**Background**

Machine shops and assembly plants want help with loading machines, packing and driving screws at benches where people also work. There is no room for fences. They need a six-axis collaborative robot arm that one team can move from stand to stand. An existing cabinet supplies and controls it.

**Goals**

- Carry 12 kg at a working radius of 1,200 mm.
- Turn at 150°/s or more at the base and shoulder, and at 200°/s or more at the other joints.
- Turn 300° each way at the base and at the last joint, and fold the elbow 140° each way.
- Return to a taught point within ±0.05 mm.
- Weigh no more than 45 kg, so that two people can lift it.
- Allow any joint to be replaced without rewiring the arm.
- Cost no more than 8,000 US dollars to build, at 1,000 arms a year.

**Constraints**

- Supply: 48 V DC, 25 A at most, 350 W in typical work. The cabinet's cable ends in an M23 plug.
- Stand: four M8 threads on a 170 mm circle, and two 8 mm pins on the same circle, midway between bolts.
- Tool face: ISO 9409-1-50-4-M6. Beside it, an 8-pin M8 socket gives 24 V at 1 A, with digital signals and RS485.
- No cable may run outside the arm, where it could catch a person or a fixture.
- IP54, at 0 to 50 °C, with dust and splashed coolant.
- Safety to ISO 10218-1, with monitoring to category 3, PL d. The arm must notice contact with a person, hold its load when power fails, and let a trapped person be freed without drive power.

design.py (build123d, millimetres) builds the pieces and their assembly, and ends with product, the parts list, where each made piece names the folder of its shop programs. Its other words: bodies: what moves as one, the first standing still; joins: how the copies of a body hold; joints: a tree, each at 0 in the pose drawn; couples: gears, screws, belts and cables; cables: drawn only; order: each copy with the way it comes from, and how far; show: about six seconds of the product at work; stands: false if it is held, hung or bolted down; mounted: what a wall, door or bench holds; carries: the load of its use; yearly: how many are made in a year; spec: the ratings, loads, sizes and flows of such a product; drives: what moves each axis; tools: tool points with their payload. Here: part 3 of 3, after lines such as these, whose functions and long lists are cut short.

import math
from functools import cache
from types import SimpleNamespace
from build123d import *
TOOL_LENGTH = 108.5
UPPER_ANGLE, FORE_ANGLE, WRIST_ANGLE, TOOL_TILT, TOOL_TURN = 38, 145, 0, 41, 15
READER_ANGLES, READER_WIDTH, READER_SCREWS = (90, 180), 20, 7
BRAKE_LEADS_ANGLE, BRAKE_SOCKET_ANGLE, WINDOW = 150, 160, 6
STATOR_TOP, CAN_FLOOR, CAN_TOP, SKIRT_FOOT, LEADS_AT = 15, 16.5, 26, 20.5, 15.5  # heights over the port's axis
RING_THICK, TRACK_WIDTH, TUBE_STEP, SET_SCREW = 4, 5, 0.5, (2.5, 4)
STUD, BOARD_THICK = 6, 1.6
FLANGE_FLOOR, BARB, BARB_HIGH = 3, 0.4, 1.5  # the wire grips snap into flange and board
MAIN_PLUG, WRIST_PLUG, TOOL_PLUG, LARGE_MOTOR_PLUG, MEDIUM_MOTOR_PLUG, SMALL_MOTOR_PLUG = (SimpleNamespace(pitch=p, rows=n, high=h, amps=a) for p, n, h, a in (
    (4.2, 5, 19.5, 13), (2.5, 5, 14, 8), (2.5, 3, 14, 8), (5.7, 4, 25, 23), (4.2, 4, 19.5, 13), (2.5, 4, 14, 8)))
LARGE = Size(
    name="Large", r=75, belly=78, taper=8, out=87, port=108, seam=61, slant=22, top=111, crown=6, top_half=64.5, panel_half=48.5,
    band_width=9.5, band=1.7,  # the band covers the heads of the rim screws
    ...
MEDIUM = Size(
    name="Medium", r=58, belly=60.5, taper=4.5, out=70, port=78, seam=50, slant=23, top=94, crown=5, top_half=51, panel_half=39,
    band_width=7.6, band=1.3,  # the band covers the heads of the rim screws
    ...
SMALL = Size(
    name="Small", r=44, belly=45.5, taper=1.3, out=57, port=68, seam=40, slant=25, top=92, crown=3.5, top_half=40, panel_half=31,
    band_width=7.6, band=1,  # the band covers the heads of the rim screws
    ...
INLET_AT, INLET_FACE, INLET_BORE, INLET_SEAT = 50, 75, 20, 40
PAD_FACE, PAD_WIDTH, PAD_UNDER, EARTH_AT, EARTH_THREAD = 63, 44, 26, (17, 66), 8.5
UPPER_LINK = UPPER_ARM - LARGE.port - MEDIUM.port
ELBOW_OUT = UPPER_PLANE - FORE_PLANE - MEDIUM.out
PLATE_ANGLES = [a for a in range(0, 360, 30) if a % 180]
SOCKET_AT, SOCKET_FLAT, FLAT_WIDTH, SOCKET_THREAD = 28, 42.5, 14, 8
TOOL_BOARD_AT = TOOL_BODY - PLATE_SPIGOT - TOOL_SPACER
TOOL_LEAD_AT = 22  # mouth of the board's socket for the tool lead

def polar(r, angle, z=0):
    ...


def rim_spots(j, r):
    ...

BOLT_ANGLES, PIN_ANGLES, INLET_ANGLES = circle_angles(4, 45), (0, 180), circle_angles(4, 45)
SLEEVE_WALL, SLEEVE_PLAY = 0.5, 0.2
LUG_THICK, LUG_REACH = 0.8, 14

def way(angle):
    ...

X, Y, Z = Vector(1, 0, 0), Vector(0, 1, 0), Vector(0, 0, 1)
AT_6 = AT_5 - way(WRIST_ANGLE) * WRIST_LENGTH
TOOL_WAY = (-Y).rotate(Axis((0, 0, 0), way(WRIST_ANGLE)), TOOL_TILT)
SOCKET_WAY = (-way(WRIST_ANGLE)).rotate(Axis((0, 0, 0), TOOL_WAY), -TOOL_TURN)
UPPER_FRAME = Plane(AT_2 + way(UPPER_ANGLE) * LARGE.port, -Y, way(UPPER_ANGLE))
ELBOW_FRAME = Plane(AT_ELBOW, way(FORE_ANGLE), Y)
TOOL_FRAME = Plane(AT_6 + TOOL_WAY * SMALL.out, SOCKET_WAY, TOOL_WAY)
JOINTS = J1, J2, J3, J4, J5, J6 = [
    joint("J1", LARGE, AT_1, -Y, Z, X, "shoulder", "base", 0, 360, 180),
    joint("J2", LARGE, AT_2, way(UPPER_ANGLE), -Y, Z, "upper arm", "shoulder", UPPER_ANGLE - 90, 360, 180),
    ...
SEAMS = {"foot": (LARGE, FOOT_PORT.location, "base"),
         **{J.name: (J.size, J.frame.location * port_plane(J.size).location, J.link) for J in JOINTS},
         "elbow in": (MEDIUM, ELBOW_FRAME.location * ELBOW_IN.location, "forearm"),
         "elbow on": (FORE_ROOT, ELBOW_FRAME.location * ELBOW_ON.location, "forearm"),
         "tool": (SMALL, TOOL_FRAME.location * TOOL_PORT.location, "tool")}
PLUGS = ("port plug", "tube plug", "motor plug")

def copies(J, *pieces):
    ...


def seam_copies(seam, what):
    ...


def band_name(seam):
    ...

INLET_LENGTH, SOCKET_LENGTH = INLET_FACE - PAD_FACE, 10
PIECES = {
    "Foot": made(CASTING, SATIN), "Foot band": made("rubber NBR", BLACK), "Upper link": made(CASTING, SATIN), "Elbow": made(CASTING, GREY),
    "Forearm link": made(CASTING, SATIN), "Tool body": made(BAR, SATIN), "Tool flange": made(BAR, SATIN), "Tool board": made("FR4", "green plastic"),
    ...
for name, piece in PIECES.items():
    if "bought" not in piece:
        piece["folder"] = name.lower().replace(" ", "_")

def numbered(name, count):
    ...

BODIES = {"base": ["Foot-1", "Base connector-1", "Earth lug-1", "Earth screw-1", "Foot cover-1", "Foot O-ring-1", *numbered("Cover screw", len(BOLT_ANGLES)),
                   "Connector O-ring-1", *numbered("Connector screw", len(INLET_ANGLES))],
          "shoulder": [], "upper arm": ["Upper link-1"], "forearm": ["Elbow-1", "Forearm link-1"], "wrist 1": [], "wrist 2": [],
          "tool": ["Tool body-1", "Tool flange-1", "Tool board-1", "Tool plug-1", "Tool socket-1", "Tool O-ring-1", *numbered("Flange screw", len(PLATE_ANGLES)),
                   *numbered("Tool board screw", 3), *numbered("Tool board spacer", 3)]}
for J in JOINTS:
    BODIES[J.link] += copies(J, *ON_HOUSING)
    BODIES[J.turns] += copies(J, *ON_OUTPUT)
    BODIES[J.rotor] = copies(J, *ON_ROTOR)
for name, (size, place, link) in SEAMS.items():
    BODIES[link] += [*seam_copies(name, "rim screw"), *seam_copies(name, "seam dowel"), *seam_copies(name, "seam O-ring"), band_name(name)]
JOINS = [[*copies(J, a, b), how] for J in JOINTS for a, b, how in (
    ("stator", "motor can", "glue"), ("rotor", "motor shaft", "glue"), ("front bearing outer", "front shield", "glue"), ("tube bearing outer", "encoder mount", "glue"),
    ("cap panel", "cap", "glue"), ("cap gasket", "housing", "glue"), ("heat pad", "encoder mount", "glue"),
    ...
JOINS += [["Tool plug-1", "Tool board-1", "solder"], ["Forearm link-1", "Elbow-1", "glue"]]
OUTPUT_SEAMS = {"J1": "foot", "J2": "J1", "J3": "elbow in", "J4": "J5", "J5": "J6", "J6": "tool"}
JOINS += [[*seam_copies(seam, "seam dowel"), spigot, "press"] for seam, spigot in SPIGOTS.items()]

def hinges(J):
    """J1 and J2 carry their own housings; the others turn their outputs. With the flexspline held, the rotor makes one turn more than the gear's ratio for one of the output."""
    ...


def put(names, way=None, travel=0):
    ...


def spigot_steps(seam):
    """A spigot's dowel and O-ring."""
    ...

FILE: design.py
def joint_steps(J):
    """A joint is built and run in on the bench, without its cap, and comes apart in the opposite order."""
    j, up, back, name = J.size, J.frame.z_dir, -J.frame.x_dir, J.name
    long = j.out + j.top

    def rear(travel, *pieces):
        return put(copies(J, *pieces), up, travel)

    def front(travel, *pieces):
        return put(copies(J, *pieces), -up, travel)

    return [
        {"group": f"{name} shield", "steps": [put(copies(J, "front shield")), rear(20, "shaft seal"), front(10, "brim O-ring")]},
        {"group": f"{name} can", "steps": [put(copies(J, "motor can")), front(80, "wave spring"), front(70, "stator", "winding")]},
        {"group": f"{name} mount", "steps": [put(copies(J, "encoder mount")), rear(15, "tube bearing inner", "tube bearing outer"), rear(10, "heat pad")]},
        {"group": f"{name} board", "steps": [put(copies(J, "drive board")), rear(10, *PLUGS), rear(10, "board grip")]},
        # Both bearings are pressed on by their inner rings; the can goes over the magnets on a mandrel in the shaft's bore
        {"group": f"{name} motor", "steps": [
            put(copies(J, "motor shaft")), front(10, "tube seal"), put([f"@{name} shield"], up, 110), rear(100, "front bearing inner", "front bearing outer"),
            rear(100, "rotor"), rear(45, "rear bearing inner", "rear bearing outer"), put([f"@{name} can"], up, 100)]},
        {"group": f"{name} output", "steps": [put(copies(J, "output flange")), rear(10, "Output dowel", "spline O-ring"), front(20, "flange grip"), rear(15, "cable tube"),
                                              rear(long, "cable sleeve")]},
        {"group": name, "steps": [
            put(copies(J, "housing")), front(70, "Gear dowel"), put([f"@{name} motor"], -up, long),
            front(60, "flexspline", "circular spline", "wave generator", "main bearing outer", "main bearing inner"),
            front(70, "gear screw"), front(30, "cam screw"), front(10, "output seal"), put([f"@{name} output"], -up, long), front(50, "output screw"),
            rear(70, "brake", "brake disc", "brake hub"), rear(50, "motor ring"), put(copies(J, "Motor ring screw"), back, 25), put([f"@{name} mount"], up, 75),
            rear(70, "brake screw"), rear(50, "motor reader"), rear(50, "output ring"), put(copies(J, "Output ring screw"), back, 15),
            {"put": copies(J, "output reader"), "path": [list(back * (TRACK_WIDTH + 1)), list(up * 50)]}, rear(50, "Reader screw"),
            put([f"@{name} board"], up, 40), rear(40, "long standoff"), *spigot_steps(OUTPUT_SEAMS[name])]}]


def seam_steps(seam):
    """The screws, each from its own side, while the fixture holds the seam shut against its O-ring; they are then tightened crosswise."""
    size, place, _ = SEAMS[seam]
    return [put([name], Plane(place * spot).z_dir, 20) for name, spot in zip(seam_copies(seam, "rim screw"), rim_spots(size, size.rim_r))]


def cap_steps(J):
    up = J.frame.z_dir
    return [put(copies(J, "cap gasket"), up, 90), put(copies(J, "cap"), up, 90), put(copies(J, "Cap screw"), up, 20), put(copies(J, "cap panel"), up, 5)]


ORDER = [
    *[step for J in JOINTS for step in joint_steps(J)],
    {"group": "tool board", "steps": [put(["Tool board-1"]), put(["Tool plug-1"], -TOOL_WAY, 10)]},
    {"group": "tool plate", "steps": [put(["Tool flange-1"]), put(numbered("Tool board spacer", 3), -TOOL_WAY, 10), put(["@tool board"], -TOOL_WAY, 10),
                                      put(numbered("Tool board screw", 3), -TOOL_WAY, 15)]},
    {"group": "tool end", "steps": [put(["Tool body-1"]), put(["Tool socket-1"], SOCKET_WAY, 15), put(["Tool O-ring-1"], TOOL_WAY, 10)]},
    {"group": "upper arm", "steps": [put(["Upper link-1"]), *spigot_steps("J2"), *spigot_steps("J3"),
                                     put(["@J2"], -way(UPPER_ANGLE), 25), *seam_steps("J2"), put(["@J3"], way(UPPER_ANGLE), 25), *seam_steps("J3")]},
    {"group": "forearm", "steps": [put(["Forearm link-1"]), *spigot_steps("elbow on"), *spigot_steps("J4"),
                                   put(["Elbow-1"], -way(FORE_ANGLE), 35), *seam_steps("elbow on"), put(["@J4"], way(FORE_ANGLE), 25), *seam_steps("J4")]},
    # The tool plate comes last: its two leads are plugged in on their service loops while it is held off the body
    {"group": "wrist", "steps": [put(["@J6"]), put(["@tool end"], TOOL_WAY, 25), *seam_steps("tool"), put(["@tool plate"], TOOL_WAY, 25),
                                 put(numbered("Flange screw", len(PLATE_ANGLES)), TOOL_WAY, 25), put(["@J5"], way(WRIST_ANGLE), 25), *seam_steps("J6")]},
    {"group": "connector", "steps": [put(["Base connector-1"]), put(["Connector O-ring-1"], -Y, 20)]},
    {"group": "foot", "steps": [put(["Foot-1"]), put(["@connector"], Y, 40), put(numbered("Connector screw", len(INLET_ANGLES)), Y, 40),
                                put(["Earth lug-1"], -Z, 35), put(["Earth screw-1"], -Z, 40)]},
    # The heads of the cover's screws are bedded in sealant
    {"group": "base", "steps": [put(["@foot"]), put(["@J1"], Z, 25), *seam_steps("foot"), put(["Foot O-ring-1"], -Z, 15), put(["Foot cover-1"], -Z, 15),
                                put(numbered("Cover screw", len(BOLT_ANGLES)), -Z, 20)]},
    put(["@base"]),
    put(["@upper arm"], -Y, 25), *seam_steps("J1"),
    put(["@forearm"], Y, 25), *seam_steps("elbow in"),
    put(["@wrist"], -Y, 25), *seam_steps("J5"),
    *[step for J in JOINTS for step in cap_steps(J)],
    # Each band is parked on its neck before the seam is closed, and stretched into its groove last
    {"put": [band_name(seam) for seam in SEAMS], "in_place": "opened"}]


# Cables

def point(body, frame, at, heading):
    return [body, list(frame.from_local_coords(Vector(at))), list((frame.from_local_coords(Vector(heading)) - frame.origin).normalized())]


def backward(run):
    return [[body, at, [-v for v in heading]] for body, at, heading in reversed(run)]


SIGNAL, ELBOW_WIRE, EDGE_SOCKET = 1.3, 2.8, 3.5  # a twisted pair; a 48 V lead from J2 to J3; mouths of the board's edge sockets, from its rim
# The harness's four leads: colour, place along a plug in pitches, and side of the bundle
LANES = [SimpleNamespace(colour=c, row=r, side=s, power=k < 2) for k, (c, r, s) in enumerate((("red", -1.6, 270), ("black", -0.3, 90), ("grey", 1, 180), ("orange", 2, 0)))]


def mouth(j, where, row):
    """Where a lead leaves a plug."""
    kind, (x, y) = j.plugs[where]
    return Vector(x, y + row * kind.pitch, j.board_top + kind.high)


def over_the_board(riser, end):
    """From beside the board's flat over into a plug."""
    r = (riser - end.X) / 2
    return [((riser, end.Y, end.Z), Z), ((riser - r, end.Y, end.Z + r), -X), (end, -Z)]


def in_by_the_port(J, lane):
    """Up from the port's axis, between the motor and the housing's wall."""
    j, end = J.size, mouth(J.size, "port", lane.row)
    y = end.Y - j.plugs["port"][1][1]
    run = [((j.riser, y + j.plugs["port"][1][1] / 3, j.port - j.depth - j.riser), Z), ((j.riser, end.Y, j.board_at), Z), *over_the_board(j.riser, end)]
    return [point(J.link, J.frame, at, heading) for at, heading in run]


def through_the_port(J, lane):
    j = J.size
    return [point(J.link, J.frame, (j.port - j.depth, lane.row * j.plugs["port"][0].pitch, 0), -X), *in_by_the_port(J, lane)]


def out_by_the_tube(J, lane):
    """From the board's plug down the cable tube. Between the two grips the wires lie loose, bowed and wound to and fro, with the length that a turn each way takes up."""
    j, start = J.size, mouth(J.size, "tube", lane.row)
    gripped = polar((0.52 if lane.power else 0.66) * j.wire, lane.side)
    bowed = (j.tube[1] - SLEEVE_PLAY - j.wire) / 2 - SLEEVE_WALL - 0.2
    heights = [j.tube_top + (j.tube_foot - j.tube_top) * k / 5 for k in range(1, 5)]
    run = [(start, Z), ((start.X / 2, start.Y * 0.8, start.Z - start.X / 2), X), ((gripped.X, gripped.Y, start.Z), -Z), (gripped + Z * j.board_at, -Z),
           *((polar(bowed, lane.side + 45 * (-1) ** k, z), -Z) for k, z in enumerate(heights))]
    return [*(point(J.link, J.frame, at, heading) for at, heading in run),
            *(point(J.turns, J.frame, gripped + Z * z, -Z) for z in (j.tube_foot + BARB_HIGH, j.tube_foot - FLANGE_FLOOR - 1.5))]


def tool_loop(lane):
    """The service loop before the tool plug."""
    y, end, bend = (lane.row + 0.3) * TOOL_PLUG.pitch / 1.3, TOOL_BOARD_AT - BOARD_THICK - TOOL_PLUG.high, 3 * SMALL.wire
    high, low, half = end - 0.8, end - bend, 10
    run = [((-7.6, y, high), -X), ((-8 - half + y, half, high), Y), ((0, 2 * half - y, high - 1), X), ((8 + half - y, half, low + 1), -Y), ((bend, y, low), -X), ((0, y, end), Z)]
    return [point("tool", TOOL_FRAME, at, heading) for at, heading in run]


def harness(lane):
    """The sections of one lead, each with its diameter as a 48 V lead. The stop lines end at J6."""
    y = lane.row * MAIN_PLUG.pitch
    inlet = [point("base", Plane.XY, (y, at, INLET_AT + 2), -Y) for at in (PAD_FACE, 28)]
    round_the_elbow = point("forearm", ELBOW_FRAME, (ELBOW_OUT - MEDIUM.depth, -lane.row * WRIST_PLUG.pitch, 0), X)
    half_twist = point("upper arm", UPPER_FRAME, (y, 0, UPPER_LINK / 2), Z)
    return [(LARGE.wire, [*inlet, *backward(out_by_the_tube(J1, lane))]),
            (LARGE.wire, [*out_by_the_tube(J2, lane), *in_by_the_port(J1, lane)]),
            (ELBOW_WIRE, [*backward(through_the_port(J2, lane)), half_twist, *through_the_port(J3, lane)]),
            (SMALL.wire, [*out_by_the_tube(J3, lane), round_the_elbow, *through_the_port(J4, lane)]),
            (SMALL.wire, [*out_by_the_tube(J4, lane), *in_by_the_port(J5, lane)]),
            (SMALL.wire, [*out_by_the_tube(J5, lane), *in_by_the_port(J6, lane)]),
            *[(SMALL.wire, [*out_by_the_tube(J6, lane), *tool_loop(lane)])] * (lane is not LANES[-1])]


def motor_lead(J, row):
    """From the winding up the slot of can and mount, along the brake where the supply plug needs the room: rows 0 to 2 are the phases, 3 is the thermistor's pair."""
    j, d = J.size, J.size.motor_wire
    y, start = (min(row, 2.75) - 1.25) * d, j.stator_d / 2 - 3
    x = (j.brake_d + d) / 2 + 0.2 if j.plug_way else (j.can_d - d) / 2 - 0.1
    bend = 3.2 * d
    lean = math.acos(1 - (x - start) / bend)
    run = [((start, y, STATOR_TOP - 1), (math.sin(lean), 0, math.cos(lean))), ((x, y, STATOR_TOP - 1 + bend * math.sin(lean)), Z), ((x, y, j.web_top), Z),
           *over_the_board(j.board_flat + d / 2 + 1.1, mouth(j, "motor", row - 1.5))]
    return [point(J.link, J.frame, at, heading) for at, heading in run]


def round_the_edge(J, angle, lead_in, aside=0):
    """From a channel of the mount round the board's rim into a socket there."""
    j, outward, side = J.size, polar(1, angle), polar(aside, angle + 90)
    low, top, rim = j.web_top + BOARD_THICK + 1.5, j.board_top + 2, j.board_r + 2.4
    turn = rim - (top - low) / 2
    run = [*lead_in, (polar(turn, angle, low), outward), (polar(rim, angle, (low + top) / 2), Z), (polar(turn, angle, top), -outward), (polar(j.board_r - EDGE_SOCKET, angle, top), -outward)]
    return [point(J.link, J.frame, at + side, heading) for at, heading in run]


def brake_lead(J, aside):
    j, hole = J.size, polar(J.size.brake_r, BRAKE_LEADS_ANGLE)
    return round_the_edge(J, BRAKE_SOCKET_ANGLE, [(hole + Z * j.brake_top, Z), (hole + Z * (j.web_top - 0.5), Z), (hole + Vector(-3.6, 0, j.web_top + BOARD_THICK + 1.5), -X)], aside)


def reader_lead(J, angle):
    return round_the_edge(J, angle, [(polar(J.size.brake_r + 3, angle, J.size.web_top + BOARD_THICK + 1.5), polar(1, angle))])


def socket_lead():
    """From the tool socket once round the tool body, as its service loop, into the board."""
    start, end, bend = Vector(SOCKET_FLAT - SOCKET_LENGTH, 0, SOCKET_AT), Vector(TOOL_LEAD_AT, 0, TOOL_BOARD_AT - BOARD_THICK - 2.5), 6
    run = [(start, -X), (start + (-bend, -bend, -1), -Y), *((polar(27, a, TOOL_BOARD_AT - 13), polar(1, a - 90)) for a in (300, 240, 180, 120, 60)), (end + (bend, bend, -1), -Y), (end, -X)]
    return [point("tool", TOOL_FRAME, at, heading) for at, heading in run]


def cable(d, colour, run):
    return {"d": d, "finish": f"{colour} rubber", "through": run}


# Rails
#   48 V bus, 7 A typical, held to 25 A by the controller, which shares it out between the axes and keeps tool, wrist and elbow under 0.25 m/s unless the stand's scanner finds nobody near: red and black, from the
#     cabinet's fuse and two contactors by the base connector to J1, J2 and J3; three pins (39 A) and three wires a pole, 1.3 mm2, and 0.8 mm2 from J2 to J3.
#     The cabinet's brake resistor lies on the arm's side of the contactors, and holds the bus under 54 V.
#   48 V for the wrist, behind a 10 A fuse on J3's board: three pins (24 A) and three wires of 0.34 mm2 a pole; two of each to the tool board.
#   Brake line, 48 V and 1.3 A while the brakes pull in, then 24 V, and gate line, 48 V, 0.1 A: the orange pair, each from its own 2 A fuse and safety relay
#     in the cabinet. The bus can't feed them. Without the gate line, logic gates keep the high transistors off and the low ones short the winding.
#   12 V, 40 mA on each drive board, through diodes from the gate line or the brake line: the gate drivers. A capacitor keeps the short on for 0.1 s after both are gone.
#   3.3 V, 0.3 A on each drive board, through diodes from the bus or the brake line: processors and read heads, which so count turns for as long as the arm moves.
#   24 V, 1 A on the tool board, from its step-down converter through a resettable fuse: the tool socket.
#   CAN: the grey pair, through all seven boards; each processor has a transceiver of its own.
#   Earth: green, from the base connector to the lug in the foot.
# In each joint
#   Motor: three leads to J3 of its drive board, three half bridges; two pins and two wires a phase. Rated and for 2 s: 23 and 35 A on 46 A of pins and 2 x 2.5 mm2
#     (large), 14 and 20 A on 26 A and 2 x 1.3 mm2 (medium), 4 and 7 A on 16 A and 2 x 0.34 mm2 (small).
#   Thermistors: the winding's pair to J3, and one between the bridges; either cuts the current back.
#   Brake: two leads to J4, on the brake line behind a fuse and two low-side switches in series, one for each processor, which are read back.
#     A diode and a 33 V suppressor across the coil let it close in about 30 ms, whether the line or a switch opens.
#   Motor encoder, output encoder: a flat cable each to J5 and J6, BiSS-C.
#   Two channels: the drive's processor clocks the motor encoder, the monitor the output encoder. Each listens to the other's, reads the three currents, takes the
#     torque also from the gear's wind-up, and sends its own safety telegram every 4 ms. Either blocks the high transistors and closes the brake by itself;
#     the cabinet opens both lines and the contactors if a telegram is missing or the two differ.
# Stops
#   Stop button (category 1): the drives ramp down and hold the arm. The relays' timers open the brake line at standstill, after 0.5 s at most, and the gate line
#     and the contactors 0.1 s later, whatever the processors do.
#   Power cut or fault: the shorted windings brake the arm until the brakes have closed. At speed the processor chops the short to the motor's peak current.
#   Freeing a person: with power, the drives carry the arm and it is led by hand. Without, the pendant's hold-to-run button feeds the brake line alone: the windings
#     are shorted, and the chosen brake opens for steps of 0.2 degrees, in the chosen direction only; either processor shuts it at once on a move the other way.
# Tool socket: 24 V, 0 V, two inputs, two outputs and two RS485 lines that also serve as analogue inputs, one cable to J2 of the tool board.
#   A TVS array beside J2 guards the RS485 pair.
# A joint's own section is threaded through its tube, gripped and given its plugs on the bench. On the arm its free plug is fed through the next port and latched
# under the next cap, so that a joint is changed by two plugs and its seams. J1's crimp contacts click into the base connector before the foot is shut, and J1 is changed with its foot.
# The wires of one pole, phase or pair are drawn as one
CABLES = [
    *[cable(d if lane.power else SIGNAL, lane.colour, run) for lane in LANES for d, run in harness(lane)],
    *[cable(J.size.motor_wire if row < 3 else SIGNAL, colour, motor_lead(J, row)) for J in JOINTS for row, colour in enumerate(("yellow", "blue", "white", "brown"))],
    *[cable(1, colour, brake_lead(J, aside)) for J in JOINTS for aside, colour in ((-0.6, "red"), (0.6, "black"))],
    *[cable(1, "grey", reader_lead(J, angle)) for J in JOINTS for angle in READER_ANGLES],
    cable(2, "grey", socket_lead()),
    cable(2.6, "green", [point("base", Plane.XY, at, heading) for at, heading in (
        ((4, PAD_FACE, INLET_AT - 4), -Y), ((5, PAD_FACE - 10, INLET_AT - 4), -Y), ((11, PAD_FACE - 21, INLET_AT - 15), -Z),
        ((EARTH_AT[0], EARTH_AT[1] - LUG_REACH, PAD_UNDER - 2), Y))])]


def tool_down(base, shoulder, elbow, turn):
    return {"J1": base, "J2": shoulder, "J3": elbow, "J4": shoulder + elbow + 180, "J5": -90 - TOOL_TILT, "J6": turn}


product = {
    "name": "Six-axis collaborative robot arm, 12 kg, 1200 mm",
    "yearly": 1000,
    "pieces": PIECES,
    "bodies": BODIES,
    "joins": JOINS,
    "joints": [hinge for J in JOINTS for hinge in hinges(J)[0]],
    "couples": [hinges(J)[1] for J in JOINTS],
    # The rated torques are the gears' limits for average load. They hold 12 kg whose centre lies within the 1200 mm radius; further out the payload falls with its lever.
    # With the tool within 53 degrees of J4's axis and pointing away from the forearm, the controller keeps J6's cap off the forearm, as it keeps all links apart.
    "drives": [{"joint": J.name, "by": copies(J, "stator", "rotor"), "rated": J.size.rated, "peak": J.size.peak, "speed": J.speed, "brake": True} for J in JOINTS],
    "tools": [{"on": "Tool flange-1", "at": list(AT_6 + TOOL_WAY * TOOL_LENGTH), "payload_kg": 12}],
    "cables": CABLES,
    "order": ORDER,
    "show": [
        {"move": tool_down(-30, 22, -190, 0), "seconds": 1.8},
        {"move": tool_down(-30, 2, -195, 0), "seconds": 0.6},
        {"move": tool_down(15, 30, -185, 90), "seconds": 0.8},
        {"move": tool_down(60, 2, -195, 180), "seconds": 0.8},
        {"move": tool_down(60, 2, -195, -90), "seconds": 1.4},
        {"move": {"J1": 0, "J2": 0, "J3": 0, "J4": 0, "J5": 0, "J6": 0}, "seconds": 1.8}],
    "carries": [{"on": ["Tool flange-1"], "newtons": 118}],
    "stands": False,
    "mounted": ["Foot-1"],
    "spec": {"grams": 39500, "volts": 48, "watts": 350, "ip": 54, "mates": [["Tool flange-1", "PCD 50"], ["Foot-1", "PCD 170"]]},
}
